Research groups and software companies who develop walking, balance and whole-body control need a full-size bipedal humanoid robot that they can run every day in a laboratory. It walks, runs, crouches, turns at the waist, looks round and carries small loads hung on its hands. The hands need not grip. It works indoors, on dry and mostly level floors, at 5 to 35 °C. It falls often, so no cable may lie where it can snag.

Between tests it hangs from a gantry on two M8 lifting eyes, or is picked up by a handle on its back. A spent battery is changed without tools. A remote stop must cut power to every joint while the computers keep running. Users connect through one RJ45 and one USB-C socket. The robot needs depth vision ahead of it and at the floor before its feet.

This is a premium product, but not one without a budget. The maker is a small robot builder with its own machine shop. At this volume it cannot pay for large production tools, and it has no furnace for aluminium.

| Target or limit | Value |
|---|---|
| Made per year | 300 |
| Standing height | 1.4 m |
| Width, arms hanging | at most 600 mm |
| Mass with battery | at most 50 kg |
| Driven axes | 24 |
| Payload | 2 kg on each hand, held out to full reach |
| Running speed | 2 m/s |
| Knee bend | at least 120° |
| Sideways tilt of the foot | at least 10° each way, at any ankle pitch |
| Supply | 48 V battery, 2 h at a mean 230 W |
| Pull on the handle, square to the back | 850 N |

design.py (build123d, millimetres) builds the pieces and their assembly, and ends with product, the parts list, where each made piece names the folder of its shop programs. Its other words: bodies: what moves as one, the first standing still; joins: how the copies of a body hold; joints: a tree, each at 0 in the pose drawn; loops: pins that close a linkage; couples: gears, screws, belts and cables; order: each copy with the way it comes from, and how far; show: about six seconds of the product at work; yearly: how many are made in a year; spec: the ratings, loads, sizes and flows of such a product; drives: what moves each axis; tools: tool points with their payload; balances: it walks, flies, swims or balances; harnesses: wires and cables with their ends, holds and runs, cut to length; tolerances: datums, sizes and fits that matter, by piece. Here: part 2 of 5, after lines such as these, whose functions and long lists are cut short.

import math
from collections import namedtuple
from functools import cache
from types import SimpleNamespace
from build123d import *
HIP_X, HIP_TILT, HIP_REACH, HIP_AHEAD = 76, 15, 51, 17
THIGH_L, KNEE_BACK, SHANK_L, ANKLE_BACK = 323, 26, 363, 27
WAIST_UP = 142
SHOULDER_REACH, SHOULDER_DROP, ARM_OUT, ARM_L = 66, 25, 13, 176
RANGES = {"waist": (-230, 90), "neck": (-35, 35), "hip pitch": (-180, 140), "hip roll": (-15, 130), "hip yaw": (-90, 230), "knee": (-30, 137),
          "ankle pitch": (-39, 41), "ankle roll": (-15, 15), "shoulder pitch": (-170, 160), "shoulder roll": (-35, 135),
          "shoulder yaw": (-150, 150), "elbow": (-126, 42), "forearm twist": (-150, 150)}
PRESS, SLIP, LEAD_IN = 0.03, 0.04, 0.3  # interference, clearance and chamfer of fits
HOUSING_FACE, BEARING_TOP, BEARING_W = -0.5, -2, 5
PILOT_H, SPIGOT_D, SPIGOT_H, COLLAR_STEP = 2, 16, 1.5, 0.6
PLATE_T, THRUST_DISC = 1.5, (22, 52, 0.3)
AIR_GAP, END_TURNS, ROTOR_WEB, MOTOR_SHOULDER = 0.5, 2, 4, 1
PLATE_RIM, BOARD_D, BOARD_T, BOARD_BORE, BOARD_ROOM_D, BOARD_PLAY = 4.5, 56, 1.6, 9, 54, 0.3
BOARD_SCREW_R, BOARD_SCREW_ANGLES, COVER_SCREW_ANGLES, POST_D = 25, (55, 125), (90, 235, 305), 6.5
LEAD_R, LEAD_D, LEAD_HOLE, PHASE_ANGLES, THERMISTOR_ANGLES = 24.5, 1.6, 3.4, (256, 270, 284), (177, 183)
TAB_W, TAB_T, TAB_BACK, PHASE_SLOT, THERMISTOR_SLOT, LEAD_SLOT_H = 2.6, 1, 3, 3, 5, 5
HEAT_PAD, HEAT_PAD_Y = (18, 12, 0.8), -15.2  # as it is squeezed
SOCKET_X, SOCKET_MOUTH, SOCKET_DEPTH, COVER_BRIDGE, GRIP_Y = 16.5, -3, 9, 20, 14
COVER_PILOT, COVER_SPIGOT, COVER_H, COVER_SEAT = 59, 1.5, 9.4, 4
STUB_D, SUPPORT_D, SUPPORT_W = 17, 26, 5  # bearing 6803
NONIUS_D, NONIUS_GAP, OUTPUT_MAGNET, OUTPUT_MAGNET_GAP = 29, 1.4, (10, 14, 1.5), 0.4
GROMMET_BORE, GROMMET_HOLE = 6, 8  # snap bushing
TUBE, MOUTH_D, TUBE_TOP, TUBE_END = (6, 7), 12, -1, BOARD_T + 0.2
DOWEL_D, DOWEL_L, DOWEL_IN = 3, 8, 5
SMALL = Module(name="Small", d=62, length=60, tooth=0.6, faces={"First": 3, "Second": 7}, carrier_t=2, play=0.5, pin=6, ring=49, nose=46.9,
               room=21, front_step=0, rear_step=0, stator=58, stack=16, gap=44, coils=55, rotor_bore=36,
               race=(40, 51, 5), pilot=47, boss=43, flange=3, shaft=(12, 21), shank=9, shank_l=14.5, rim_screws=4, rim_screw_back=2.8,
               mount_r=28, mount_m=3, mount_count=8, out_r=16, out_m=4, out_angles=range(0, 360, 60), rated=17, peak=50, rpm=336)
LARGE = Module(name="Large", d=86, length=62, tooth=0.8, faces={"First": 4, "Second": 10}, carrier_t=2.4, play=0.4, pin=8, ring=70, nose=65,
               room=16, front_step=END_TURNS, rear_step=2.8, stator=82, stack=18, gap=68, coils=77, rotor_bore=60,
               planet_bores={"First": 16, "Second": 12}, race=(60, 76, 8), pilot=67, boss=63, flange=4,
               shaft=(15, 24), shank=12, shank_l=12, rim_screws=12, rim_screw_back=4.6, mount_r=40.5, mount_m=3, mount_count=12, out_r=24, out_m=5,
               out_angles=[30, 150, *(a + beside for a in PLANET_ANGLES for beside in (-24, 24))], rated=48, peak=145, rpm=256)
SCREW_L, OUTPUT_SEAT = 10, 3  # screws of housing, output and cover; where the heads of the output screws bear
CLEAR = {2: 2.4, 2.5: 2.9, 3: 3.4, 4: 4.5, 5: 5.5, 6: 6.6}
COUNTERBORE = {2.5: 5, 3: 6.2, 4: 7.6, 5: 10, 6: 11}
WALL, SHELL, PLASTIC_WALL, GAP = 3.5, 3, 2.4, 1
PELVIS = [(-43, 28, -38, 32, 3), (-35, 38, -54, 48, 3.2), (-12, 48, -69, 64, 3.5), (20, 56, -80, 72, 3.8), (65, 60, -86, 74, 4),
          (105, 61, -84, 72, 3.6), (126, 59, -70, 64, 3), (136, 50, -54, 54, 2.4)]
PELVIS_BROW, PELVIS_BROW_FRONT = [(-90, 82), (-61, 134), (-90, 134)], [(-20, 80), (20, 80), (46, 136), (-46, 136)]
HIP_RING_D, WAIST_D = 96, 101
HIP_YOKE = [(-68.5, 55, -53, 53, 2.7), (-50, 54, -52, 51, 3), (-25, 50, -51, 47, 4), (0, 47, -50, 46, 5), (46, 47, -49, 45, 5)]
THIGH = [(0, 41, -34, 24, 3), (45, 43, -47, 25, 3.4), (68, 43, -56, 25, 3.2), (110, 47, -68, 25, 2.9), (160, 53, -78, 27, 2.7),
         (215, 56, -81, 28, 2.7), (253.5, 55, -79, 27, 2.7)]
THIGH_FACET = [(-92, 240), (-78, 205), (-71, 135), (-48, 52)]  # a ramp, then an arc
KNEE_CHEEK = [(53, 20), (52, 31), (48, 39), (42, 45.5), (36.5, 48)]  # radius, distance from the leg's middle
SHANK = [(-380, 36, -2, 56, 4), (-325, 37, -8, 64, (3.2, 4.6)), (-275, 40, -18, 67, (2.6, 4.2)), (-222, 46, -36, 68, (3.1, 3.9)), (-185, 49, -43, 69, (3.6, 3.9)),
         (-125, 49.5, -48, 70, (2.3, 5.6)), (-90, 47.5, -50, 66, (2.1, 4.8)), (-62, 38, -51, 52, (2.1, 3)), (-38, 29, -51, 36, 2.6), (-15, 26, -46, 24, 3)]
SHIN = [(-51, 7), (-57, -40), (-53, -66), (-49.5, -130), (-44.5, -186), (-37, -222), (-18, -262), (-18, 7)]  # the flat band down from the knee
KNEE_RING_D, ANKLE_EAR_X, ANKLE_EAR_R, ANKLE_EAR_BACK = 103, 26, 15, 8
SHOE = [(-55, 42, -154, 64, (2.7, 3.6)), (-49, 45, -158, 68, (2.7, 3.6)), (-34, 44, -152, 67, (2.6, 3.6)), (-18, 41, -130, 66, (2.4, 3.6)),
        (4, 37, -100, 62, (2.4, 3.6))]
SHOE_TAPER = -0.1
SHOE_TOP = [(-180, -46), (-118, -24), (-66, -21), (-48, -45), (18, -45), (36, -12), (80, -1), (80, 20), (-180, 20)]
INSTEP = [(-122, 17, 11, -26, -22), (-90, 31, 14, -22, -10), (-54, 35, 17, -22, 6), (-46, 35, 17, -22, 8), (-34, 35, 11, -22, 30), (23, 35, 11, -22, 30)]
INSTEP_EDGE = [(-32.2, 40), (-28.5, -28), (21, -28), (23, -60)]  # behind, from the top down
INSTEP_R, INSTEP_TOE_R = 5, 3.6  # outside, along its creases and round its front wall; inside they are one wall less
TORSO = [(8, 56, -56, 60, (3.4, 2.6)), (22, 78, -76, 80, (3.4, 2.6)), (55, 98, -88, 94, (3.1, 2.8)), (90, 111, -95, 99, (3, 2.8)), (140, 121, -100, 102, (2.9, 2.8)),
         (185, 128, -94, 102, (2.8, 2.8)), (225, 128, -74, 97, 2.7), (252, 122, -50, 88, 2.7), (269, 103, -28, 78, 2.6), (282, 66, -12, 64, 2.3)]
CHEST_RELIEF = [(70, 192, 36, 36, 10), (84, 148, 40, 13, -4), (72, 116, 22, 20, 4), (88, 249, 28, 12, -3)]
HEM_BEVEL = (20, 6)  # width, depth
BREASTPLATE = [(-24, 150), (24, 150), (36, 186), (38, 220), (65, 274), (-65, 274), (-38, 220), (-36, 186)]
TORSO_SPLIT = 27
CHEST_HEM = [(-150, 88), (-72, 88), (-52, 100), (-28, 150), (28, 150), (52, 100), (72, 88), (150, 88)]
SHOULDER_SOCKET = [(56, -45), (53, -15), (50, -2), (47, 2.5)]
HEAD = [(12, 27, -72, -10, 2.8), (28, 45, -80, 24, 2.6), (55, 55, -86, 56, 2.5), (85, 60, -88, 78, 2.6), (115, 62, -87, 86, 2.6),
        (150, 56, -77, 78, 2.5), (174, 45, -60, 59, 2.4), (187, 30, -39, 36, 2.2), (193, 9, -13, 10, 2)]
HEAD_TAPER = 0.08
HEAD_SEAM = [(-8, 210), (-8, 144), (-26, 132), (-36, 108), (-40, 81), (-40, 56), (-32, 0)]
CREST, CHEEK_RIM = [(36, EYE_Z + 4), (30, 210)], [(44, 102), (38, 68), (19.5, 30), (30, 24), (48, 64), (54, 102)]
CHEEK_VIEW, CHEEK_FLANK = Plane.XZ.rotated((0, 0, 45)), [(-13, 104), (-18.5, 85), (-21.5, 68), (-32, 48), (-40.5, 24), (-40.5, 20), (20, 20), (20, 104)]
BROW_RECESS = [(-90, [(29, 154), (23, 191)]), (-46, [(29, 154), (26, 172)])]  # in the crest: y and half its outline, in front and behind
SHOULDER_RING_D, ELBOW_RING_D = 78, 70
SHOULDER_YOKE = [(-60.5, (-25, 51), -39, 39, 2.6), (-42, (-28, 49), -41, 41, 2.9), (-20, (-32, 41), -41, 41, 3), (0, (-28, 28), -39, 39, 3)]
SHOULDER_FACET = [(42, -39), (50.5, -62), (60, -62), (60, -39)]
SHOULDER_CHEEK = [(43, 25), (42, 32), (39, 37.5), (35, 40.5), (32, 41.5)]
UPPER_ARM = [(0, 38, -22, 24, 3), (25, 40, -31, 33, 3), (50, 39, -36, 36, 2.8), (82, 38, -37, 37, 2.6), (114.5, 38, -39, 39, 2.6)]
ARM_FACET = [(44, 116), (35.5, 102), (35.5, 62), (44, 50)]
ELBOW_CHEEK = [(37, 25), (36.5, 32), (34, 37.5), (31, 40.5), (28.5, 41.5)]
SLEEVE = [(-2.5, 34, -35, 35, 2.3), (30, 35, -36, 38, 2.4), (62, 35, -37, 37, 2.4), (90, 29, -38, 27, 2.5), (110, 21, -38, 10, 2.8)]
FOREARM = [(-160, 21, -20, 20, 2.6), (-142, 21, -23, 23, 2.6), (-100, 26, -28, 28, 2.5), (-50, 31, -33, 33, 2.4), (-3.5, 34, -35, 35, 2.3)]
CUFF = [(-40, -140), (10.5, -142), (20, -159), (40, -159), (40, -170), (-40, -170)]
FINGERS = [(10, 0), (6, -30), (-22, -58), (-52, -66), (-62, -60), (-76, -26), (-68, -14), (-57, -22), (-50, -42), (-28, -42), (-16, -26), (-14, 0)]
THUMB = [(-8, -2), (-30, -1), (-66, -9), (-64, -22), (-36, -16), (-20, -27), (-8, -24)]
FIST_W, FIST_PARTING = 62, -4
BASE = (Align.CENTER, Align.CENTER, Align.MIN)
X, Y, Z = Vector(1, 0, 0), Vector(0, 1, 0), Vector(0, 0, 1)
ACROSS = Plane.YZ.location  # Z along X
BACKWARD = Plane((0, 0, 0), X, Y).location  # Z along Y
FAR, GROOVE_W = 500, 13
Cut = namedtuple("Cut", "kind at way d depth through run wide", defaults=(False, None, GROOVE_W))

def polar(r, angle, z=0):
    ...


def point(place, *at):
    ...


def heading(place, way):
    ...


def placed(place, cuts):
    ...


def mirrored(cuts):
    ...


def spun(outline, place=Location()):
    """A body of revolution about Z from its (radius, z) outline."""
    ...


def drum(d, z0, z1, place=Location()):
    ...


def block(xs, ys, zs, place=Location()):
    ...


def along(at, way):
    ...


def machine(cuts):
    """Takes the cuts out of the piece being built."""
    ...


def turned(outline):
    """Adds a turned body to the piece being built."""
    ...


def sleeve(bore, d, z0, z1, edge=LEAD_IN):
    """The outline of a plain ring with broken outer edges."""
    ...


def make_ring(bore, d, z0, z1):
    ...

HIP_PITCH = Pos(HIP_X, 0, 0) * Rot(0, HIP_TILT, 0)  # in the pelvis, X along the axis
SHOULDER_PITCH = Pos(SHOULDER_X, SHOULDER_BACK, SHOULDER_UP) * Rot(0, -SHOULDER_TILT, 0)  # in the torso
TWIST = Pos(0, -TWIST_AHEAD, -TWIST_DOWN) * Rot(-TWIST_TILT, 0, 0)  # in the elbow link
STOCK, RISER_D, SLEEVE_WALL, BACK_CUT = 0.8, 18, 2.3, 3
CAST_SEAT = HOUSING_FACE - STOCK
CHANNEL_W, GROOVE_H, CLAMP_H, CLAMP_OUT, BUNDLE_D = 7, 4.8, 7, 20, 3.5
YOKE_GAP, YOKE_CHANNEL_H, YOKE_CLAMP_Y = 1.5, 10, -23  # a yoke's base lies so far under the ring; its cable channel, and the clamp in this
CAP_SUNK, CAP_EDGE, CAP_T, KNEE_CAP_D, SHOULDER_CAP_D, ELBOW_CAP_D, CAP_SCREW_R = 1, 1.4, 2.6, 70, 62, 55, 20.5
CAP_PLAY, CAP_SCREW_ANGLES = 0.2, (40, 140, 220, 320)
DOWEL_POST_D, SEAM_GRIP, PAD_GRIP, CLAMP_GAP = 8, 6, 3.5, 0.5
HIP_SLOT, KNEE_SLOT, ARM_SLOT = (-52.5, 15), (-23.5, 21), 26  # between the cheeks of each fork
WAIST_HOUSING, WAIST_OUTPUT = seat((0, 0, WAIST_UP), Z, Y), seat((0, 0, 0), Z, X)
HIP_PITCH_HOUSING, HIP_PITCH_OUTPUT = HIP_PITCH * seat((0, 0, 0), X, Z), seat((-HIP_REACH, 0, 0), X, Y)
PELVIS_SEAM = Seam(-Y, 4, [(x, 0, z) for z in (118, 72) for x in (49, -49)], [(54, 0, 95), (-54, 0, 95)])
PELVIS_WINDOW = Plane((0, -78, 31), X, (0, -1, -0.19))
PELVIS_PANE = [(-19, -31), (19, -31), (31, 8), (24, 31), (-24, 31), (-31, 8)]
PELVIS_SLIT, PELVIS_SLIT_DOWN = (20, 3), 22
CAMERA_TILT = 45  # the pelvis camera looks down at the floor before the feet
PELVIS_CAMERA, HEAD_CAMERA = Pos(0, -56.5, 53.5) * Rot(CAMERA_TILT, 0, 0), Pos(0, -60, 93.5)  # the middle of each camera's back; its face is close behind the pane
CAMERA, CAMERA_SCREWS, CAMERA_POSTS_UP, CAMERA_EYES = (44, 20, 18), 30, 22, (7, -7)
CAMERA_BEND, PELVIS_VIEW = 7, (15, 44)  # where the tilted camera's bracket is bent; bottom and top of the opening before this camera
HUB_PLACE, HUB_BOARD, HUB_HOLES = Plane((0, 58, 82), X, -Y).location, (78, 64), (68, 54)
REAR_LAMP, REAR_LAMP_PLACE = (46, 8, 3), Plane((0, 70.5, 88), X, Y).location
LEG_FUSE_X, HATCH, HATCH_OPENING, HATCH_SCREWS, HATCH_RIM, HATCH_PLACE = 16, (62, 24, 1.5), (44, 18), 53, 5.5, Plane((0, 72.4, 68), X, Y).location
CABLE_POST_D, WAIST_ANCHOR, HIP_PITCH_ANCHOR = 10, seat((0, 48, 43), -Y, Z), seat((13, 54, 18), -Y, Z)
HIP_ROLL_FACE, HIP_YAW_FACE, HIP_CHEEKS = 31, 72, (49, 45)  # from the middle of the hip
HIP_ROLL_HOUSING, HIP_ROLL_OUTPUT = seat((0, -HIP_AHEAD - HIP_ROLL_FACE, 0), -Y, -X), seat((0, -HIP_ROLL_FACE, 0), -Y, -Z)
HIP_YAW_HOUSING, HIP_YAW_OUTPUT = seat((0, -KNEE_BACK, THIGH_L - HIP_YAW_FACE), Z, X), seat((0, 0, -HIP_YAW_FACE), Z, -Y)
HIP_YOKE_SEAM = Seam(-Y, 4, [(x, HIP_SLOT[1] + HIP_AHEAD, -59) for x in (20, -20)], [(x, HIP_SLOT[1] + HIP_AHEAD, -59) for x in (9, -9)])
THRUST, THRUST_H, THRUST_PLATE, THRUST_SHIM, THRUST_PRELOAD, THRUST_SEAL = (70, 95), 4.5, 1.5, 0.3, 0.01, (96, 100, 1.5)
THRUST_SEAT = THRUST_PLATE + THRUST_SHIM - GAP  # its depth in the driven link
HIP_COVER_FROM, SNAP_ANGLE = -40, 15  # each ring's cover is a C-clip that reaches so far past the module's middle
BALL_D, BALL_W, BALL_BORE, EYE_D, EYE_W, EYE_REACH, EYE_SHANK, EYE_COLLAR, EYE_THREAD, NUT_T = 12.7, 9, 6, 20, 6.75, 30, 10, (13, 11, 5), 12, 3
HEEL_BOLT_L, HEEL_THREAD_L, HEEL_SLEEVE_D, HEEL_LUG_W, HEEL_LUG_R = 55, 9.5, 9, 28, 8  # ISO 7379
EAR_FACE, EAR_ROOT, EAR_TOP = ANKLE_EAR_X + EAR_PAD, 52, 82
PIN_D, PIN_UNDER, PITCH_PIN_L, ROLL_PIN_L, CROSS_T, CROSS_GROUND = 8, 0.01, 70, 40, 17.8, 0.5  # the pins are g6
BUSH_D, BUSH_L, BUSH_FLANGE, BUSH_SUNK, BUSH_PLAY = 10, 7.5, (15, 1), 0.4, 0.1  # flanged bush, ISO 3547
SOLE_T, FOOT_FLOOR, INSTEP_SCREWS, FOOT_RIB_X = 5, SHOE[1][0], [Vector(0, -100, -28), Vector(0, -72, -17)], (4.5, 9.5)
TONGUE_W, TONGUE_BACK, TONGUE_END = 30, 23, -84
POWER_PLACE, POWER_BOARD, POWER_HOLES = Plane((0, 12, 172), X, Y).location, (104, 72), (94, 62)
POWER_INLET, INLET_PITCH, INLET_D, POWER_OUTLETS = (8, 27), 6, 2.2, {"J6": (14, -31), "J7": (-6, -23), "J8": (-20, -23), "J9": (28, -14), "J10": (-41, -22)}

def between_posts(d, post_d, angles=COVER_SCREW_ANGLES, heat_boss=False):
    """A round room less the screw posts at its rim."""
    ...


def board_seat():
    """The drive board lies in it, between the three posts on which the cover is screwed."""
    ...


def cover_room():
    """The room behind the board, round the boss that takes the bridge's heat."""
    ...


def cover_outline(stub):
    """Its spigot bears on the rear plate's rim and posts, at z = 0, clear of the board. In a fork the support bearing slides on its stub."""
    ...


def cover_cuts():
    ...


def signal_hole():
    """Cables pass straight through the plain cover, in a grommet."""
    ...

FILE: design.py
def plug_windows():
    with BuildSketch() as windows:
        with Locations((0, SOCKET_MOUTH)), GridLocations(COVER_BRIDGE + 26, 0, 2, 1):
            RectangleRounded(26, 38, 3.5, align=(Align.CENTER, Align.MIN))
    return windows.sketch


def make_module_cover(stub):
    with BuildPart() as cover:
        turned(cover_outline(stub))
        extrude(board_seat(), amount=-HEAT_PAD[2], mode=Mode.SUBTRACT)
        extrude(cover_room(), amount=PLATE_T - COVER_H, mode=Mode.SUBTRACT)
        extrude(plug_windows(), amount=COVER_H, both=True, mode=Mode.SUBTRACT)
        machine(cover_cuts() + ([] if stub else signal_hole()))
    return cover.part


def tube_outline(m):
    return sleeve(*TUBE, m.board + TUBE_END, TUBE_TOP, edge=0.2)


def make_cable_tube(m):
    with BuildPart() as tube:
        turned(tube_outline(m))
    return tube.part


def bell_outline():
    """About the board's back. It caps the cable tube, carries the output's magnet against its lip, and leads the cable round."""
    (bore, tube), (seat, lip, thick) = (d / 2 for d in TUBE), OUTPUT_MAGNET
    r, seat, top, under = BOARD_BORE / 2 - 0.25, (seat - SLIP) / 2, TUBE_END + 3, -OUTPUT_MAGNET_GAP - thick
    flare = 0.7 - under
    return [(tube + 0.02 + LEAD_IN, top), (r - 0.05, top), (r, -OUTPUT_MAGNET_GAP), (seat, -OUTPUT_MAGNET_GAP), (seat, under), (lip / 2, under), (lip / 2, -flare),
            *((bore + flare + p.X, p.Y) for p in (polar(flare, a) for a in range(270, 179, -18))), (bore, TUBE_END), (tube + 0.02, TUBE_END), (tube + 0.02, top - LEAD_IN)]


def make_cable_bell():
    with BuildPart() as bell:
        turned(bell_outline())
    return bell.part


def make_stator(m):
    """Frameless stator with potted end turns. Three phase pins and two thermistor pins reach the drive board; the collars of the first clock it in the rear plate.

    The large stator lies outside its pins, and reaches them by insulated tabs behind the rotor.
    """
    bore, ends, plate = m.gap + AIR_GAP, m.stack_back - END_TURNS, -m.room / 2
    root, coil_r = plate - TAB_BACK if m is LARGE else ends, bore / 2 + 1
    with BuildPart() as stator:
        turned(sleeve(bore + 1, m.coils, ends, m.stack_front + END_TURNS, edge=0.5))
        with BuildSketch(Plane.XY.offset(m.stack_back)):
            Circle((m.stator - SLIP) / 2)
            Circle(bore / 2, mode=Mode.SUBTRACT)
        extrude(amount=m.stack)
        if m is LARGE:
            with BuildSketch(Plane.XY.offset(root)):
                for angles, wide in ((PHASE_ANGLES, TAB_W), (THERMISTOR_ANGLES, TAB_W / 2)):
                    for a in angles:
                        with Locations(polar((LEAD_R + coil_r) / 2, a)):
                            SlotCenterToCenter(coil_r - LEAD_R, wide, rotation=a)
            extrude(amount=-TAB_T)
        with BuildSketch(Plane.XY.offset(root)):
            with Locations([polar(LEAD_R, a) for a in PHASE_ANGLES]):
                Circle(LEAD_D / 2)
            with Locations([polar(LEAD_R, a) for a in THERMISTOR_ANGLES]):
                Circle(LEAD_D / 4)
        extrude(amount=plate - PLATE_RIM - BOARD_T - 0.5 - root)
        add([drum(LEAD_HOLE - 0.1, root, plate if m is LARGE else plate - PLATE_T, Pos(polar(LEAD_R, a))) for a in PHASE_ANGLES])
    return stator.part


def make_drive_board():
    with BuildPart() as board:
        with BuildSketch():
            add(between_posts(BOARD_D, POST_D + BOARD_PLAY))
            Circle(BOARD_BORE / 2, mode=Mode.SUBTRACT)
            for r, angles, d in ((BOARD_SCREW_R, BOARD_SCREW_ANGLES, CLEAR[2]), (LEAD_R, PHASE_ANGLES, LEAD_D + 0.2), (LEAD_R, THERMISTOR_ANGLES, LEAD_D / 2 + 0.2)):
                with Locations([polar(r, a) for a in angles]):
                    Circle(d / 2, mode=Mode.SUBTRACT)
        extrude(amount=BOARD_T)
    return board.part


# ---------------------------------------------------------------- standard parts
CAP_HEAD = {2: (3.8, 1.5), 2.5: (4.5, 2), 3: (5.5, 2.5), 4: (7, 3), 5: (8.5, 4), 6: (10, 5)}  # head, key
BUTTON_HEAD = {2: (3.5, 1.3), 3: (5.7, 2), 4: (7.6, 2.5), 5: (9.5, 3), 6: (10.5, 4)}


def make_screw(standard, d, length):
    r = d / 2
    if standard == "ISO4762":
        (head, key), top = CAP_HEAD[d], d
        outline = [(r, 0), (head / 2, 0), (head / 2, 0.9 * d), (0.45 * head, d)]
    elif standard == "TAPPING":
        key, top = 2, 0.8 * d
        outline = [(r, 0), (0.96 * d, 0), (0.96 * d, 0.4 * d), (0.55 * d, top)]
    elif standard == "ISO7380":
        (head, key), top = BUTTON_HEAD[d], 0.55 * d
        outline = [(r, 0), (head / 2, 0), (0.46 * head, 0.22 * d), (0.25 * head, top)]
    else:
        key, top = BUTTON_HEAD[d][1], 0
        outline = [(r, -0.62 * d), (1.12 * d, 0)]
    with BuildPart() as screw:
        turned([(0, -length), (0.77 * r, -length), (r, 0.12 * d - length), *outline, (0, top)])
        with BuildSketch(Plane.XY.offset(top)):
            RegularPolygon(key / 2, 6, major_radius=False)
        extrude(amount=-(0.55 if standard == "ISO4762" else 0.35) * d, mode=Mode.SUBTRACT)
    return screw.part


def make_dowel(d, length):
    with BuildPart() as dowel:
        Cylinder(d / 2, length, align=BASE)
        chamfer(dowel.edges().filter_by(GeomType.CIRCLE), d / 10)
    return dowel.part


def make_nut(d, key, thick):
    r = key / 2
    with BuildPart() as nut:
        with BuildSketch():
            RegularPolygon(r, 6, major_radius=False)
        extrude(amount=thick)
        add(spun([(d / 2, 0), (r, 0), (r + 1, 0.8), (r + 1, thick - 0.8), (r, thick), (d / 2, thick)]), mode=Mode.INTERSECT)
    return nut.part


def make_ankle_bush():
    """It is pressed in up to its flange, at z = 0, which takes the thrust."""
    bore, r, (flange, thick), end = PIN_D / 2 + 0.015, BUSH_D / 2 + 0.02, BUSH_FLANGE, BUSH_L - BUSH_FLANGE[1]
    with BuildPart() as bush:
        turned([(bore, end), (r - LEAD_IN, end), (r, end - LEAD_IN), (r, 0), (flange / 2, 0), (flange / 2, -thick), (bore, -thick)])
    return bush.part


def make_heel_bolt():
    r, end = BALL_BORE / 2 - 0.01, -HEEL_BOLT_L - HEEL_THREAD_L
    with BuildPart() as bolt:
        turned([(0, end), (2, end), (2.5, end + 0.5), (2.5, -HEEL_BOLT_L), (r, -HEEL_BOLT_L), (r, 0), (5, 0), (5, 4), (4.5, 4.5), (0, 4.5)])
        with BuildSketch(Plane.XY.offset(4.5)):
            RegularPolygon(1.5, 6, major_radius=False)
        extrude(amount=-2.4, mode=Mode.SUBTRACT)
    return bolt.part


def make_grommet():
    bore, r = GROMMET_BORE / 2, GROMMET_HOLE / 2
    with BuildPart() as grommet:
        turned([(bore + 0.5, -1), (r + 1, -1), (r + 1, 0), (r, 0), (r, PLATE_T), (r + 0.4, PLATE_T), (r - 0.1, PLATE_T + 0.6), (bore + 0.4, PLATE_T + 0.6),
                (bore, PLATE_T), (bore, -0.5)])
    return grommet.part


def make_cable_bush():
    """It keeps the cable off the steel where it bends out of the output."""
    bore, r = TUBE[0] / 2, (MOUTH_D - SLIP) / 2
    with BuildPart() as bush:
        turned([(bore, TUBE_TOP), (r, TUBE_TOP), (r, SPIGOT_H), (bore + 1.5, SPIGOT_H), (bore + 0.5, SPIGOT_H - 0.6), (bore, 0)])
    return bush.part


def make_inner_ring(bore, d, width=BEARING_W):
    return make_ring(bore, bore + 0.32 * (d - bore), 0, width)


def make_outer_ring(bore, d, width=BEARING_W):
    return make_ring(bore + 0.32 * (d - bore) + 0.2, d, 0, width)


def planet_bearing(stage):
    return LARGE.pin, LARGE.planet_bores[stage], LARGE.faces[stage]


def make_needle_bearing():
    bore, d, width = planet_bearing("Second")
    return make_ring(bore + 0.02, d, 0, width)


def make_rotor(m):
    """The shoulder in its bore stops on the shaft's web."""
    bore, r, front, back = m.rotor_bore / 2, (m.gap - AIR_GAP) / 2, m.stack_front, m.stack_back
    with BuildPart() as rotor:
        turned([(bore, front), (r, front), (r, back), (bore - MOTOR_SHOULDER, back), (bore - MOTOR_SHOULDER, -ROTOR_WEB / 2), (bore, -ROTOR_WEB / 2)])
    return rotor.part


def make_rotor_encoder_ring(m):
    """About the rear plate's face: the nonius tracks on a steel disc, whose hub stops on the rear bearing's inner ring."""
    bore, face, back = m.shaft[0] / 2 + 0.025, NONIUS_GAP - PLATE_RIM, -PLATE_T - 0.3
    with BuildPart() as ring:
        turned([(bore, -0.5), (bore + 1, -0.5), (bore + 1, back), (NONIUS_D / 2, back), (NONIUS_D / 2, face), (bore, face)])
    return ring.part


def make_output_encoder_ring():
    bore, d, thick = OUTPUT_MAGNET
    return make_ring(bore, d, -OUTPUT_MAGNET_GAP - thick, -OUTPUT_MAGNET_GAP)


def make_pad(size):
    with BuildPart() as pad:
        Box(*size, align=BASE)
    return pad.part


# ---------------------------------------------------------------- the skin: each link's outer shape as one solid
def oval(z, x0, x1, y0, y1, front, back, taper=0, mid=None, count=24, start=120):
    """Points round one section, from an angle on. taper: how much wider it is behind than in front; mid: the y at which it is widest."""
    mid, points = (y0 + y1) / 2 if mid is None else mid, []
    for k in range(count):
        way = polar(1, 360 * (k + 0.5) / count + start)
        n = (front + back + (back - front) * way.Y) / 2
        way /= (abs(way.X) ** n + abs(way.Y) ** n) ** (1 / n)
        points.append(Vector((x0 + x1 + (x1 - x0) * way.X * (1 + taper * way.Y)) / 2, mid + way.Y * (y1 - mid if way.Y > 0 else mid - y0), z))
    return points


def even(rows, count):
    """Rows at even steps, on curves that pass through the given ones and never overshoot them."""
    steps = [math.hypot(b[0] - a[0], max(abs(v - u) for u, v in zip(a[1:5], b[1:5]))) for a, b in zip(rows, rows[1:])]
    rates = [[(v - u) / h for u, v in zip(a, b)] for a, b, h in zip(rows, rows[1:], steps)]
    slopes = [rates[0], *([2 * p * q / (p + q) if p * q > 0 else 0 for p, q in zip(a, b)] for a, b in zip(rates, rates[1:])), rates[-1]]
    out = []
    for i in range(count):
        s, k = i * sum(steps) / (count - 1), 0
        while k < len(steps) - 1 and s > steps[k]:
            s, k = s - steps[k], k + 1
        t, h = s / steps[k], steps[k]
        out.append([(1 + 2 * t) * (1 - t) ** 2 * a + t * (1 - t) ** 2 * h * p + t * t * (3 - 2 * t) * b + t * t * (t - 1) * h * q
                    for a, b, p, q in zip(rows[k], rows[k + 1], slopes[k], slopes[k + 1])])
    return out


def body(rows, wall=0, taper=0, mid=None, relief=None, **more):
    """A smooth solid along Z through the rows; with a wall, the room inside it."""
    rows = [(z, *(x if isinstance(x, tuple) else (-x, x)), y0, y1, *(n if isinstance(n, tuple) else (n, n))) for z, x, y0, y1, n in rows]
    if wall:
        near = [(rows[max(k - 1, 0)], rows[min(k + 1, len(rows) - 1)]) for k in range(len(rows))]
        rows = [(r[0], *(r[i] + wall * min(2.2, math.hypot(1, (b[i] - a[i]) / (b[0] - a[0]))) * (1 if i % 2 else -1) for i in range(1, 5)), *r[5:])
                for r, (a, b) in zip(rows, near)]
    if relief:
        sections = [[relief(p) for p in oval(*r, taper, mid, 60)] for r in even(rows, 3 * len(rows))]
    else:
        sections = [oval(*r, taper, mid, **more) for r in even(rows, 2 * len(rows))]
    return Solid.make_loft([Wire([Edge.make_spline(s, periodic=True, parameters=list(range(len(s) + 1)))]) for s in sections])


def prism(plane, outline, start, end, grow=0, radius=0):
    face = Face(Wire.make_polygon([(u, v, 0) for u, v in outline]))
    if grow:
        face = Face(face.outer_wire().offset_2d(grow, Kind.INTERSECTION))
    if radius:
        face = face.fillet_2d(radius, face.vertices())
    return Solid.extrude(plane.offset(start) * face, plane.z_dir * (end - start))


def side_view(outline, x0=-FAR, x1=FAR, **more):
    """A prism across the robot, from its (y, z) outline."""
    return prism(Plane.YZ, outline, x0, x1, **more)


def front_view(outline, y0=-FAR, y1=FAR, **more):
    """A prism from front to back, from its (x, z) outline."""
    return prism(Plane.XZ, outline, -y1, -y0, **more)


def slab(way, start, end):
    spans = [(start, end) if part else (-FAR, FAR) for part in way]
    return block(*spans)


def flipped(shape):
    return shape.mirror(Plane.YZ)


def both(shape):
    return [shape, flipped(shape)]


def barrel(cheek, place):
    """The two domed cheeks of a fork, as one body."""
    rise = [Vector(r, 0, h) for r, h in cheek]
    fall = [Vector(r, 0, -h) for r, h in cheek]
    ends = [rise[-1], Z * rise[-1].Z, Z * fall[-1].Z, fall[-1]]
    outline = [Edge.make_line(fall[0], rise[0]), Edge.make_spline(rise), *map(Edge.make_line, ends, ends[1:]), Edge.make_spline(fall[::-1])]
    return place * Rot(0, 0, -70) * Solid.revolve(Face(Wire(outline)), 360, Axis.Z)


def wheel(d, z0, z1, place, edge=1.5):
    return spun([(0, z0), (d / 2 - edge, z0), (d / 2, z0 + edge), (d / 2, z1 - edge), (d / 2 - edge, z1), (0, z1)], place)


def whole_outline(half):
    return [*half, *((-x, z) for x, z in reversed(half))]


def frustum(ends, radius=0):
    """A tapering prism from front to back: the y and half the (x, z) outline of each section."""
    wires = [Wire.make_polygon([(x, y, z) for x, z in whole_outline(half)]) for y, half in ends]
    return Solid.make_loft([Face(w).fillet_2d(radius, w.vertices()).outer_wire() if radius else w for w in wires], True)


@cache
def pelvis_skin():
    with BuildPart() as skin:
        add(body(PELVIS))
        add(side_view(PELVIS_BROW) & front_view(PELVIS_BROW_FRONT), mode=Mode.SUBTRACT)
        add(wheel(WAIST_D, 120, WAIST_UP + SMALL.flange_top, Rot(0, 0, 60), 0.5))
        add(both(wheel(HIP_RING_D, -50, LARGE.flange_top, HIP_PITCH * ACROSS * Rot(0, 0, -80), 1)))
    return skin.part


@cache
def hip_link_skin():
    """About the roll axis, X along the pitch axis."""
    face = LARGE.link_face - HIP_REACH
    with BuildPart() as skin:
        add(spun([(0, face), (45, face), (46, face + 1), (46, face + 5), (43, -14), (0, -14)], ACROSS * Rot(0, 0, -70)))
        add(spun([(0, HIP_SLOT[1] - GAP), (40, HIP_SLOT[1] - GAP), (41, 60), (0, 60)], BACKWARD), mode=Mode.SUBTRACT)
        add(front_view([(-40.5, -70), (70, -70), (70, 70), (-40.5, 70)], HIP_SLOT[1] - GAP, 70), mode=Mode.SUBTRACT)
        add(wheel(HIP_RING_D, HIP_SLOT[0] + GAP, HIP_SLOT[1] - GAP, BACKWARD * Rot(0, 0, 180)) - slab(X, -FAR, face))
    return skin.part


def hip_slot():
    roof = -HIP_RING_D / 2 - 1.5
    return front_view([(-70, 70), (-70, roof - 6.5), (-30, roof), (30, roof), (70, roof - 6.5), (70, 70)], *(y + HIP_AHEAD for y in HIP_SLOT))


@cache
def hip_yoke_skin():
    """About the point where the yaw axis crosses the roll axis."""
    front, rear = (y + HIP_AHEAD for y in HIP_SLOT)
    with BuildPart() as skin:
        add(body(HIP_YOKE))
        for radius, foot, start, way in ((45, (-57, -50), front, -1), (39, (-39, -48), rear, 1)):
            with BuildSketch(Plane.XZ.offset(-start)) as around:
                Rectangle(200, 200)
                with BuildLine():
                    crown = ThreePointArc(polar(radius, 8), (0, radius), polar(radius, 172))
                    Polyline(crown @ 1, foot, (-60, foot[1] - 8), (-60, -80), (60, -80), (60, foot[1] - 8), (-foot[0], foot[1]), crown @ 0)
                make_face(mode=Mode.SUBTRACT)
            extrude(around.sketch, amount=40, dir=Y * way, mode=Mode.SUBTRACT)
        add(hip_slot(), mode=Mode.SUBTRACT)
    return skin.part


def knee_slot(span=KNEE_SLOT, grow=0):
    return [drum(KNEE_RING_D + 2 + 2 * grow, *span, ACROSS), side_view([(-80, -60), (-80, 66), (-20, 46), (10, 46), (60, 72), (60, -60)], *span, grow=grow)]


def thigh_facet(deeper=0):
    ramp, *arc = (Vector(-60, y + deeper, z) for y, z in THIGH_FACET)
    rim = [arc[-1], arc[-1] - Y * 50, ramp - Y * 10, ramp, arc[0]]
    return Solid.extrude(Face(Wire([Edge.make_three_point_arc(*arc), *map(Edge.make_line, rim, rim[1:])])), X * 120)


@cache
def thigh_skin():
    with BuildPart() as skin:
        add(body(THIGH))
        add(thigh_facet(), mode=Mode.SUBTRACT)
        add(barrel(KNEE_CHEEK, ACROSS))
        add(knee_slot(), mode=Mode.SUBTRACT)
    return skin.part


def calf_facet(grow=0):
    """What the thigh takes up behind the shank in a full crouch."""
    return block((-80, 80), (-80, THIGH[1][3] + 1.5 + grow), (0, 200), Rot(-RANGES["knee"][1], 0, 0))


def ankle_openings():
    ankle = Pos(0, ANKLE_BACK, -SHANK_L)
    round_end = [(min(p.X, ANKLE_EAR_BACK), p.Y) for p in (polar(ANKLE_EAR_R, a) for a in range(-30, -181, -30))]
    return [ankle * side_view([(60, -30), (60, 78), (ANKLE_EAR_BACK, 34), *round_end, (-36, 46), (-60, 46), (-60, -30)]),
            ankle * block((-EAR_FACE, EAR_FACE), (-60, 0), (-30, EAR_ROOT))]


@cache
def shank_skin():
    with BuildPart() as skin:
        add(body(SHANK))
        add(side_view(SHIN, KNEE_SLOT[0] + GAP, KNEE_SLOT[1] - GAP) & front_view([(-30, 20), (-24, -45), (-19, -70), (-11, -265), (11, -265), (17, -70), (22, -45), (30, 20)]))
        add([calf_facet(), *(drum(2 * KNEE_CHEEK[0][0] + 3, x - s * GAP, s * 80, ACROSS) for x, s in zip(KNEE_SLOT, (-1, 1)))], mode=Mode.SUBTRACT)
        add(drum(KNEE_RING_D, KNEE_SLOT[0] + GAP, KNEE_SLOT[1] - GAP, ACROSS * Rot(0, 0, -90)))
        add(ankle_openings(), mode=Mode.SUBTRACT)
    return skin.part


@cache
def shoe_skin():
    return body(SHOE, taper=SHOE_TAPER) - side_view(SHOE_TOP, radius=4)


def instep_skin(wall=0):
    """With a wall, the room inside; its sides and ends have draft."""
    front = INSTEP[0][0] + wall
    sections = [[(x * s, y, z) for s in (1, -1) for x, z in ((low - wall, FOOT_FLOOR), (low - wall - 0.6, side - wall / 2), (high - wall / 2, top - 1.4 * wall))[::s]]
                for y, low, high, side, top in INSTEP]
    faces = [Face(Wire.make_polygon(s)) for s in sections]
    with BuildPart() as skin:
        loft([f.fillet_2d(INSTEP_R - wall, f.vertices().sort_by(Axis.Z)[2:]) for f in faces], ruled=True)
        add(side_view([*INSTEP_EDGE, (front, -60), (front + 2, 40)]), mode=Mode.INTERSECT)
        fillet(skin.faces().sort_by(Axis.Y)[0].edges().sort_by(Axis.Z)[1:], INSTEP_TOE_R - wall)
    return skin.part


def chest_relief(p):
    """Moves a point of the chest forward by its swellings, and back along the bevel of its hem."""
    x, (x0, z0), (x1, z1) = abs(p.X), *CHEST_HEM[4:6]
    swell = sum(h * math.exp(-((x - cx) / w) ** 2 - ((p.Z - cz) / t) ** 2) for cx, cz, w, t, h in CHEST_RELIEF)
    from_hem = max(((x - x0) * (z0 - z1) + (p.Z - z0) * (x1 - x0)) / math.hypot(x1 - x0, z1 - z0), 2 * (p.Z - z0))
    bevel = HEM_BEVEL[1] * min(1, max(0, 1 - min(from_hem, p.Z - CHEST_HEM[0][1]) / HEM_BEVEL[0]))
    return p - Y * (swell - bevel) * min(1, max(0, (TORSO_SPLIT - p.Y) / 70))


@cache
def trunk(wall=0):
    return body(TORSO, wall, mid=TORSO_SPLIT, relief=chest_relief)


def torso_skin(wall=0):
    """The trunk with its shoulder sockets; with a wall, the room inside."""
    socket = [(SHOULDER_SOCKET[2][0] - wall - 1, x) for _, x in SHOULDER_SOCKET[::2]] if wall else SHOULDER_SOCKET
    with BuildPart() as skin:
        add(trunk(wall))
        add(both(spun([(0, socket[0][1]), *socket, (0, socket[-1][1])], SHOULDER_PITCH * ACROSS * Rot(0, 0, -80))))
        if not wall:
            add(Pos(0, -2, 0) * trunk() & front_view(BREASTPLATE, -FAR, -8))
    return skin.part


def face_facet(grow=0):
    return side_view([(-92, 84), (-83, 73), (-79.5, 32), (-66, 10), (-92, 10)], grow=grow)


@cache
def head_skin():
    egg = body(HEAD, taper=HEAD_TAPER)
    with BuildPart() as skin:
        add(egg)
        add(Pos(0, -3, 2) * egg & front_view(whole_outline(CREST), -FAR, HEAD_SEAM[0][0] - 1) - frustum(BROW_RECESS, 8))
        add(both(Pos(0, -2.5, 0) * egg & (front_view(CHEEK_RIM, -FAR, -41) & prism(CHEEK_VIEW, CHEEK_FLANK, 0, FAR))))
        add(face_facet(), mode=Mode.SUBTRACT)
    return skin.part


def shoulder_stem(wall=0):
    face = SMALL.link_face - SHOULDER_REACH
    return ACROSS * body([(face, 39, SHOULDER_DROP - 39, SHOULDER_DROP + 39, 2), (-48, 38, -15, 61, 2.2), (-20, 33, -27, 49, 3), (8, 31, -34, 36, 4)], wall)

@cache
def shoulder_link_skin():
    """About the roll axis, X along the pitch axis, which lies above it."""
    half = ARM_SLOT - GAP
    with BuildPart() as skin:
        add(shoulder_stem())
        add([spun([(0, half), (52, half), (58, 45), (0, 45)], Rot(a, 0, 0)) for a in (90, -90)], mode=Mode.SUBTRACT)
        add(drum(SHOULDER_RING_D, -half, half, BACKWARD * Rot(0, 0, 200)))
    return skin.part


def shoulder_slot():
    roof = -SHOULDER_RING_D / 2 - 1.5
    return front_view([(-70, 70), (-70, roof - 5.5), (-10, roof), (70, roof), (70, 70)], -ARM_SLOT, ARM_SLOT)


@cache
def shoulder_yoke_skin():
    with BuildPart() as skin:
        add(body(SHOULDER_YOKE, start=0))
        add(barrel(SHOULDER_CHEEK, BACKWARD))
        add([shoulder_slot(), front_view(SHOULDER_FACET)], mode=Mode.SUBTRACT)
    return skin.part


def elbow_slot(span=(-ARM_SLOT, ARM_SLOT), grow=0):
    return [drum(ELBOW_RING_D + 2 + 2 * grow, *span, ACROSS), side_view([(-60, -50), (-60, 54), (-8, 34), (20, 24), (60, 30), (60, -50)], *span, grow=grow)]


@cache
def upper_arm_skin():
    with BuildPart() as skin:
        add(body(UPPER_ARM))
        add(front_view(ARM_FACET), mode=Mode.SUBTRACT)
        add(barrel(ELBOW_CHEEK, ACROSS))
        add(elbow_slot(), mode=Mode.SUBTRACT)
    return skin.part


@cache
def elbow_link_skin():
    half = ARM_SLOT - GAP
    with BuildPart() as skin:
        add(side_view([(-22, -20), (-12, -46), (-12, -57), (-34, -73), (-34, TONGUE_END), (TONGUE_BACK, TONGUE_END), (TONGUE_BACK, -46), (30, -14)], -half, half))
        add(both(front_view([(half, -36), (TONGUE_W / 2, -46), (TONGUE_W / 2, -100), (40, -100), (40, -36)])), mode=Mode.SUBTRACT)
        add(drum(ELBOW_RING_D, -half, half, ACROSS * Rot(0, 0, -90)))
    return skin.part


def sleeve_scoop(grow=0):
    """Room for the upper arm in front of the bent elbow."""
    return side_view([(-60, -91), (-8, -54), (6, -49), (60, -46), (60, 0), (-60, 0)], grow=grow)


@cache
def sleeve_skin():
    return TWIST * body(SLEEVE) - sleeve_scoop()


@cache
def forearm_skin():
    return body(FOREARM) - front_view(CUFF)


@cache
def fist_skin():
    """About the wrist."""
    half = FIST_W / 2
    with BuildPart() as skin:
        add(front_view(FINGERS, -half, half, radius=5))
        add(side_view([(-15, 2), (-half + 1, -22), (-half + 1, -58), (-half + 7, -68), (half - 7, -68), (half - 1, -58), (half - 1, -32), (15, 2)], radius=4), mode=Mode.INTERSECT)
        add(front_view(THUMB, -24, -3, radius=4))
        add([block((-90, -34), (y - 0.6, y + 0.6), (-80, -19)) - front_view([*FINGERS[:7], FINGERS[-1]], grow=-1, radius=4) for y in (-half / 2, 0, half / 2)], mode=Mode.SUBTRACT)
    return skin.part


# ---------------------------------------------------------------- what the cast links share
# As cast, its machined features, the way its hollow side looks, its parting along that way, what is cored from there, and the places that are fed or chilled.
Casting = namedtuple("Casting", "solid cuts up parting cored feeders chills", defaults=((),))


def housing_spots(m, place, side=None):
    """Where the heads of a housing's screws lie; with a side, those on that side of a split."""
    return [polar(m.mount_r, a, m.flange_top) for a in m.mount_angles if side is None or heading(place, polar(1, a)).dot(side) > 0]


def flange_holes(m, place, side=None):
    """The pilot bore and the countersunk holes by which a link holds a module's housing."""
    spots = housing_spots(m, place, side)
    return placed(place, [Cut("bore", Z * m.flange_top, -Z, m.pilot, m.flange + STOCK, True), *(Cut("drill", p, -Z, CLEAR[m.mount_m], m.flange, True) for p in spots),
                          *(Cut("sink", p, -Z, 2.24 * m.mount_m, 0.5) for p in spots)])


def flange_cuts(m, place, side=None):
    """In a casting the housing's seat is faced too, through the pilot bore and in the same set-up."""
    return [*flange_holes(m, place, side), *placed(place, [Cut("back", Z * HOUSING_FACE, -Z, m.d + 0.6, BACK_CUT)])]


def flange_chills(m, place, side):
    """They lie against one half of a flange, which is thicker than the wall that feeds it."""
    return [(point(place, p), 30) for p in (polar(m.mount_r, a, m.flange_top) for a in range(0, 360, 45)) if (point(place, p) - place.position).dot(side) > 1]


def flange_opening(m, place):
    return drum(m.pilot - 2 * STOCK, CAST_SEAT - 1, m.flange_top, place)


def output_boss(m, place):
    return drum(m.boss, -STOCK, m.link_face + 1, place)


def output_cuts(m, place, top, sunk=True):
    """The face, pilot, dowel hole and screw holes by which a link sits on a module's output."""
    spots = [polar(m.out_r, a) for a in m.out_angles]
    return placed(place, [Cut("flat", -Z * STOCK, Z, m.boss + 1, STOCK), Cut("bore", Vector(), Z, SPIGOT_D, top, True),
                          Cut("ream", -Y * m.out_r, Z, DOWEL_D, DOWEL_L - DOWEL_IN + 0.5),
                          *(Cut("drill", p, Z, CLEAR[m.out_m], OUTPUT_SEAT if sunk else top, True) for p in spots),
                          *(Cut("flat", p + Z * top, -Z, COUNTERBORE[m.out_m], top - OUTPUT_SEAT) for p in spots if sunk)])


def fork_rooms(m, place, reach):
    """The room between a fork's cheeks, and the cable's groove in the driven one."""
    half = CHANNEL_W / 2
    return [drum(m.d + 2 * SLEEVE_WALL + 2.5, -m.length - GAP, m.link_face, place),
            block((-half, half), (m.boss / 2 + 0.5, reach), (-m.length / 2 - 3, m.link_face + GROOVE_H), place)]


def cheek_recesses(m, place, faces, cap):
    """The cable channel under the driven cheek's cap, the seats of both caps, and the hole behind the support bearing."""
    half, (driven, idle) = CHANNEL_W / 2, faces
    return [block((-half, half), (0, cap / 2 - 1.5), (m.link_face, driven + 1), place), drum(cap + 0.4, driven - CAP_SUNK, driven + 5, place),
            drum(cap + 0.4, idle + CAP_SUNK, idle - 5, place), drum(SUPPORT_D - 4, idle, -m.length, place)]


def ring_rooms(m, place):
    """The bore that a module lies in, and the opening in the flange before it."""
    return [drum(m.d + 1, -m.length - 40, CAST_SEAT, place), flange_opening(m, place)]


def ring_sleeve(m, place, length):
    return wheel(m.d + 2 * SLEEVE_WALL, m.flange_top - length, m.flange_top, place, 0.8)


def support_cuts(m, place):
    return placed(place, [Cut("bore", -Z * (m.length + GAP), -Z, SUPPORT_D + SLIP, SUPPORT_W + 0.3)])


def thrust_groove(place, level, way, depth):
    return placed(place, [Cut("groove", Z * level, way, THRUST[1] + 0.4, depth)])


def post(at, way, d, toward):
    """A post along way, tied by a rib to the wall that lies toward one side."""
    place = Plane(at, toward, way).location
    return drum(d, -FAR, FAR, place) + block((0, 40), (-d / 2, d / 2), (-FAR, FAR), place)


def less_posts(room, seam):
    """The room of a split link, less the posts for its screws and dowels."""
    across = Y if seam.way.X else X
    posts = [drum(COUNTERBORE[seam.m] + 4.4, -FAR, FAR, along(p, seam.way)) for p in seam.through]
    for spots, d in ((seam.screws, COUNTERBORE[seam.m] + 4.4), (seam.dowels, DOWEL_POST_D)):
        for p in spots:
            side = Vector(p).dot(across) - seam.middle
            posts.append(post(p, seam.way, d, across * side if side else -Z))
    return (room - posts).solids().sort_by(SortBy.VOLUME)[-1]


def half_of(whole, seam, tapped, cuts=(), cored=(), heavy=(), faced=(-FAR, FAR)):
    """One half of a split link, with stock on the split between two heights. Screws come through sunk holes of the one half into the other."""
    into, spots = seam.way * (1 if tapped else -1), [Vector(p) for p in seam.screws]
    pads = [Vector(p) + into * seam.clamped / 2 for p in seam.through]
    level = Vector([*seam.screws, *seam.through][0]).dot(into)
    with BuildPart() as half:
        add(whole)
        split(bisect_by=Plane(into * (level - STOCK), z_dir=into))
        if faced != (-FAR, FAR):
            add(block((-FAR, FAR), (-FAR, FAR), (level - 2, level), along((0, 0, 0), into)) - slab(Z, *faced), mode=Mode.SUBTRACT)
        if not tapped:
            add([drum(COUNTERBORE[seam.m] + 0.4, grip, FAR, along(p, into)) for some, grip in ((spots, SEAM_GRIP), (pads, PAD_GRIP)) for p in some], mode=Mode.SUBTRACT)
    holes = [Cut("tap", p, into, seam.m, 2 * seam.m + 1.1) if tapped else Cut("drill", p, into, CLEAR[seam.m], SEAM_GRIP, True) for p in spots + pads]
    dowels = [Cut("ream", Vector(p), into, DOWEL_D, DOWEL_L / 2 + 0.5 * (not tapped)) for p in seam.dowels]
    if dowels and not tapped:  # the first dowel locates, the second only clocks
        dowels[-1] = dowels[-1]._replace(kind="drill", d=DOWEL_D + 0.1)
    face = Cut("face", into * (level - STOCK) + Z * sum(faced) / 2, into, faced[1] - faced[0], STOCK)
    feeders = [*heavy, *((p - into * STOCK, RISER_D) for p in spots), *((p, RISER_D) for p in pads)]
    return Casting(half.part, [face, *holes, *dowels, *cuts], -into, -level, cored, feeders)


def stood_back(casting, low, high):
    """Between two heights the split is milled back, so that the halves close on what they clamp and not on each other."""
    face, *others = casting.cuts
    return casting._replace(cuts=[face, Cut("face", Z * (low + high) / 2, face.way, high - low, CLAMP_GAP), *others])


def machined(casting):
    with BuildPart() as piece:
        add(casting.solid)
        machine(casting.cuts)
    return piece.part


# ---------------------------------------------------------------- pelvis
def corners(place, pitch):
    return [point(place, sx * pitch[0] / 2, sy * pitch[1] / 2, 0) for sx in (1, -1) for sy in (1, -1)]


def camera_posts(camera):
    """Above its bend a bracket stands upright, however the camera is tilted."""
    return [point(camera, s * CAMERA_SCREWS / 2, 0, CAMERA_BEND) + Z * (CAMERA_POSTS_UP - CAMERA_BEND) for s in (1, -1)]


def pair(place, pitch):
    return [point(place, s * pitch / 2, 0, 0) for s in (1, -1)]


def rounded_block(size, z0, z1, place, grow=0, radius=3):
    w, h = size[0] / 2, size[1] / 2
    return prism(Plane(place), [(-w, -h), (w, -h), (w, h), (-w, h)], z0, z1, grow, radius + grow)


def pelvis_cored():
    return [flange_opening(SMALL, WAIST_HOUSING), *both(flange_opening(LARGE, HIP_PITCH_HOUSING)), block((-21, 21), (-FAR, -60), PELVIS_VIEW),
            block((-REAR_LAMP[0] / 2, REAR_LAMP[0] / 2), (-REAR_LAMP[1] / 2, REAR_LAMP[1] / 2), (-10, FAR), REAR_LAMP_PLACE),
            rounded_block(HATCH_OPENING, -10, FAR, HATCH_PLACE)]


@cache
def pelvis_whole():
    room = body(PELVIS, WALL).cut(side_view(PELVIS_BROW, grow=WALL), slab(Z, -FAR, PELVIS[0][0] + WALL), slab(Z, PELVIS[-1][0] - WALL, FAR))
    room -= front_view([(-60, -4), (60, -4), (60, 66), (-60, 66)]) & block((-FAR, FAR), (-FAR, FAR), (-2.5, 30), PELVIS_WINDOW.location)
    room -= [*(drum(8, 0, 40, along(p, Y)) for p in corners(HUB_PLACE, HUB_HOLES)), *(drum(8, 0, 60, along(p, -Y)) for p in camera_posts(PELVIS_CAMERA))]
    room -= [rounded_block(HATCH, -HATCH_RIM, 10, HATCH_PLACE, 2), drum(CABLE_POST_D, -40, 0, WAIST_ANCHOR), *both(drum(CABLE_POST_D, -40, 0, HIP_PITCH_ANCHOR))]
    with BuildPart() as pelvis:
        add(pelvis_skin())
        add(less_posts(room, PELVIS_SEAM), mode=Mode.SUBTRACT)
        add([drum(SMALL.d + 1, -30, CAST_SEAT, WAIST_HOUSING * Rot(0, 0, 20)), *both(drum(LARGE.d + 2, -LARGE.length, CAST_SEAT, HIP_PITCH_HOUSING * Rot(0, 0, 80)))], mode=Mode.SUBTRACT)
        add([*pelvis_cored(), rounded_block(HATCH, 0, 10, HATCH_PLACE, 0.5)], mode=Mode.SUBTRACT)
        add(Solid.extrude(PELVIS_WINDOW * Face(Wire.make_polygon(PELVIS_PANE).offset_2d(0.6, Kind.INTERSECTION)), -Y * 30), mode=Mode.SUBTRACT)
    return pelvis.part


def pelvis_casting(front):
    way = -Y if front else Y
    hip = flange_cuts(LARGE, HIP_PITCH_HOUSING, way)
    posts = camera_posts(PELVIS_CAMERA) if front else corners(HUB_PLACE, HUB_HOLES)
    cuts = [*(Cut("tap", p, way, 3, 7.3) for p in posts), *flange_cuts(SMALL, WAIST_HOUSING, way),
            *thrust_groove(WAIST_HOUSING, SMALL.flange_top, -Z, THRUST_H), *hip, *mirrored(hip),
            *(Cut("tap", p, -Y, 3, HATCH_RIM, True) for p in pair(HATCH_PLACE, HATCH_SCREWS) if not front)]
    half = half_of(pelvis_whole(), PELVIS_SEAM, front, cuts, pelvis_cored())
    return half._replace(parting=STOCK, feeders=half.feeders + [(Vector(x, 0, WAIST_UP - 6) + half.up * STOCK, 28) for x in (40, -40)])


def make_pelvis_front():
    return machined(pelvis_casting(True))


def make_pelvis_rear():
    return machined(pelvis_casting(False))


def make_pelvis_window():
    with BuildPart() as pane:
        with BuildSketch() as outline:
            Polygon(*PELVIS_PANE, align=None)
            fillet(outline.vertices(), 2)
            with Locations((0, -PELVIS_SLIT_DOWN)):
                SlotOverall(*PELVIS_SLIT, mode=Mode.SUBTRACT)
        extrude(amount=1.5)
    return pane.part


def make_rear_lamp_lens():
    with BuildPart() as lens:
        Box(*REAR_LAMP, align=BASE)
    return lens.part


def make_strap(size, screws):
    """A flat plate with a screw hole near each end."""
    with BuildPart() as plate:
        with BuildSketch():
            RectangleRounded(*size[:2], 3)
            with GridLocations(screws, 0, 2, 1):
                Circle(CLEAR[3] / 2, mode=Mode.SUBTRACT)
        extrude(amount=size[2])
    return plate.part


def make_camera_bracket():
    with BuildPart() as bracket:
        with BuildSketch():
            RectangleRounded(CAMERA_SCREWS + 11, CAMERA_POSTS_UP + 11, 4)
            with GridLocations(CAMERA_SCREWS, CAMERA_POSTS_UP, 2, 2):
                Circle(CLEAR[3] / 2, mode=Mode.SUBTRACT)
        extrude(amount=2)
    return bracket.part


def make_tilted_camera_bracket():
    """In the camera's frame. Its upper leg is bent back, and stands upright on the pelvis's posts."""
    thick, edge, half = 2, 5.5, CAMERA_SCREWS / 2 + 5.5
    upper, reach = Pos(0, 0, CAMERA_BEND) * Rot(-CAMERA_TILT, 0, 0), CAMERA_POSTS_UP - CAMERA_BEND
    inner = CAMERA_BEND - thick * math.tan(math.radians(CAMERA_TILT / 2))
    tips = [point(upper, 0, y, reach + edge) for y in (thick, 0)]
    holes = [Cut("drill", Vector(s * CAMERA_SCREWS / 2, thick, 0), -Y, CLEAR[3], thick, True) for s in (1, -1)]
    with BuildPart() as bracket:
        add(side_view([(0, -edge), (thick, -edge), (thick, inner), *((p.Y, p.Z) for p in tips), (0, CAMERA_BEND)], -half, half))
        for radius in (2 * thick, thick):  # the outside of the bend, then its inside
            fillet(bracket.edges().filter_by(Axis.X).sort_by(Axis.Z)[3], radius)
        machine(holes + placed(upper, [c._replace(at=c.at + Z * reach) for c in holes]))
    return bracket.part


def make_board(size, holes):
    with BuildPart() as board:
        with BuildSketch():
            RectangleRounded(*size, 3)
            with GridLocations(*holes, 2, 2):
                Circle(1.6, mode=Mode.SUBTRACT)
        extrude(amount=BOARD_T)
    return board.part


def make_power_board():
    with BuildPart() as board:
        add(make_board(POWER_BOARD, POWER_HOLES))
        with Locations(POWER_INLET), GridLocations(INLET_PITCH, 0, 2, 1):
            Hole(INLET_D / 2)
    return board.part


# ---------------------------------------------------------------- hip
def cover_side(m, start, tilt=0, gap=0):
    """The outer part of a ring, which is a cover so that a driver reaches the screws behind it."""
    return block((gap - m.d / 2 * math.sin(math.radians(SNAP_ANGLE)), 90), (start + gap, 90), (-90, 90), Rot(0, -tilt, 0))


def hip_link_casting():
    cored = [*ring_rooms(LARGE, HIP_ROLL_HOUSING), cover_side(LARGE, HIP_COVER_FROM)]
    with BuildPart() as link:
        add(hip_link_skin())
        add(output_boss(LARGE, HIP_PITCH_OUTPUT * Rot(0, 0, 10)))
        add(cored, mode=Mode.SUBTRACT)
    cable_way = Cut("slot", Vector(-LARGE.d / 2, 7, 0), -X, 6, GROOVE_H, run=Y * 3)
    cuts = [*output_cuts(LARGE, HIP_PITCH_OUTPUT, 20), cable_way, *flange_cuts(LARGE, HIP_ROLL_HOUSING)]
    return Casting(link.part, cuts, Y, 0, cored, [(Vector(-34, HIP_SLOT[1] - GAP, 36), 24), (Vector(-34, 0, -36), 32)])


def make_hip_link():
    return machined(hip_link_casting())


def make_hip_cover():
    """Two ribs snap over the housing; behind the second it stands clear of the screws in the lip."""
    rib = point(HIP_ROLL_HOUSING, 0, 0, LARGE.rear_plate).Y
    with BuildPart() as cover:
        add(wheel(HIP_RING_D, HIP_SLOT[0] + GAP, HIP_SLOT[1] - GAP, BACKWARD * Rot(0, 0, 180)))
        add(cover_side(LARGE, HIP_COVER_FROM, gap=0.2), mode=Mode.INTERSECT)
        add([drum(LARGE.d, -FAR, FAR, BACKWARD), drum(HIP_RING_D - 2 * PLASTIC_WALL, HIP_COVER_FROM + 4, rib - 4, BACKWARD),
             drum(LARGE.d + 3, rib, FAR, BACKWARD)], mode=Mode.SUBTRACT)
    return cover.part


def shield(grow=0):
    """The outline of the hip's front cap."""
    r = KNEE_CAP_D / 2 + grow
    with BuildSketch() as outline:
        with Locations((0, -3)):
            Rectangle(2 * r, 2 * r + 6)
        fillet(outline.vertices().group_by(Axis.Y)[0], r - 18)
        fillet(outline.vertices().group_by(Axis.Y)[-1], r - 1)
    return outline.face()


def yoke_castings(skin, slot, m, output, yaw, seam, cheeks, cap, roof):
    """A yoke with its driven cheek, and its rear cheek. The cable goes down the first and along the base into the next module."""
    face, centre, rear = -output.position.Y, yaw.position, seam.screws[0][1]
    channel = block((centre.X - CHANNEL_W / 2, centre.X + CHANNEL_W / 2), (-face - m.link_face - GROOVE_H, rear), (roof - YOKE_CHANNEL_H, roof + 3.5))
    cored = [*fork_rooms(m, output, -roof - 0.5), channel]
    with BuildPart() as yoke:
        add(skin)
        add(cored, mode=Mode.SUBTRACT)
        add([output_boss(m, output), output_boss(SMALL, yaw * Rot(0, 0, 20))])
        add(cheek_recesses(m, output, (cheeks[0] - face, -cheeks[1] - face), cap), mode=Mode.SUBTRACT)
    cuts = [*output_cuts(m, output, cheeks[0] - face), *output_cuts(SMALL, yaw, roof - centre.Z)]
    main = half_of(yoke.part, seam, True, cuts, cored, [(point(output, 0, 0, -STOCK), m.boss - 20), (Vector(centre.X, 0, roof - 14), 50)])
    main = main._replace(solid=main.solid - Pos(0, 2 * STOCK, 0) * ((slot + cored[-1]) & slab(Y, 0, FAR)), parting=0, cored=[slot, *cored])
    cheek = half_of(yoke.part, seam, False, support_cuts(m, output), [slot, cored[0], cored[-1]], [(Vector(centre.X, rear, roof - 14), 40)])
    return main, cheek._replace(parting=STOCK - rear)


@cache
def hip_yoke_castings():
    skin = hip_yoke_skin() - Solid.extrude(Plane.XZ.offset(HIP_CHEEKS[0] - CAP_SUNK) * shield(0.2), -Y * 9)
    halves = yoke_castings(skin, hip_slot(), LARGE, HIP_ROLL_OUTPUT, HIP_YAW_OUTPUT, HIP_YOKE_SEAM, HIP_CHEEKS, KNEE_CAP_D, -HIP_RING_D / 2 - YOKE_GAP)
    groove, = thrust_groove(HIP_YAW_OUTPUT, SMALL.link_face, Z, THRUST_SEAT)
    return [half._replace(cuts=[*half.cuts, groove._replace(kind=kind)]) for half, kind in zip(halves, ("groove", "flat"))]


def make_hip_yoke():
    return machined(hip_yoke_castings()[0])


def make_hip_cheek():
    return machined(hip_yoke_castings()[1])


def make_hip_cap():
    sections = [Pos(0, 0, z) * shield(grow) for z, grow in ((0, -CAP_PLAY - 0.05), (CAP_SUNK, -CAP_PLAY), (CAP_T, -2.5))]
    with BuildPart() as cap:
        loft(sections, ruled=True)
    return cap.part


def cap_outline(d):
    r = d / 2 - CAP_PLAY
    return [(0, 0), (r, 0), (r, CAP_EDGE), (r - 1.8, CAP_T), (0, CAP_T)]


def cap_cuts():
    spots = [polar(CAP_SCREW_R, a, CAP_T) for a in CAP_SCREW_ANGLES]
    return [*(Cut("drill", p, -Z, CLEAR[3], CAP_T, True) for p in spots), *(Cut("sink", p - Z * 0.2, -Z, 2.24 * 3, 0.5) for p in spots)]


def make_cap(d, screwed=False):
    with BuildPart() as cap:
        turned(cap_outline(d))
        machine(cap_cuts() if screwed else [])
    return cap.part


# ---------------------------------------------------------------- thigh and upper arm
def forked_castings(skin, room, slot, m, output, yaw, seam, cheek, cap, more=(), cable_ways=()):
    """The outer and inner half of a limb that holds a yaw module at its top and ends in a fork."""
    face, width = output.position.X, cheek[-1][1]
    cored = [*fork_rooms(m, output, cheek[0][0] + 9), flange_opening(SMALL, yaw), *cable_ways]
    room = room.cut(slab(Z, yaw.position.Z + CAST_SEAT, FAR), *slot((-FAR, FAR), SHELL))
    room = less_posts(room, seam)
    with BuildPart() as limb:
        add(skin)
        add(room, mode=Mode.SUBTRACT)
        add(cored, mode=Mode.SUBTRACT)
        add(output_boss(m, output))
        add(cheek_recesses(m, output, (width - face, -width - face), cap), mode=Mode.SUBTRACT)
    outer = [*output_cuts(m, output, width - face), *more, *flange_cuts(SMALL, yaw, X)]
    inner = [*support_cuts(m, output), *flange_cuts(SMALL, yaw, -X)]
    return (half_of(limb.part, seam, True, outer, slot() + cored, [(point(output, 0, -8, -STOCK), m.boss - 16)]),
            half_of(limb.part, seam, False, inner, slot() + cored, [(point(output, 0, y * m.d / 2.8, -m.length - GAP), m.d / 2.4) for y in (1, -1)]))
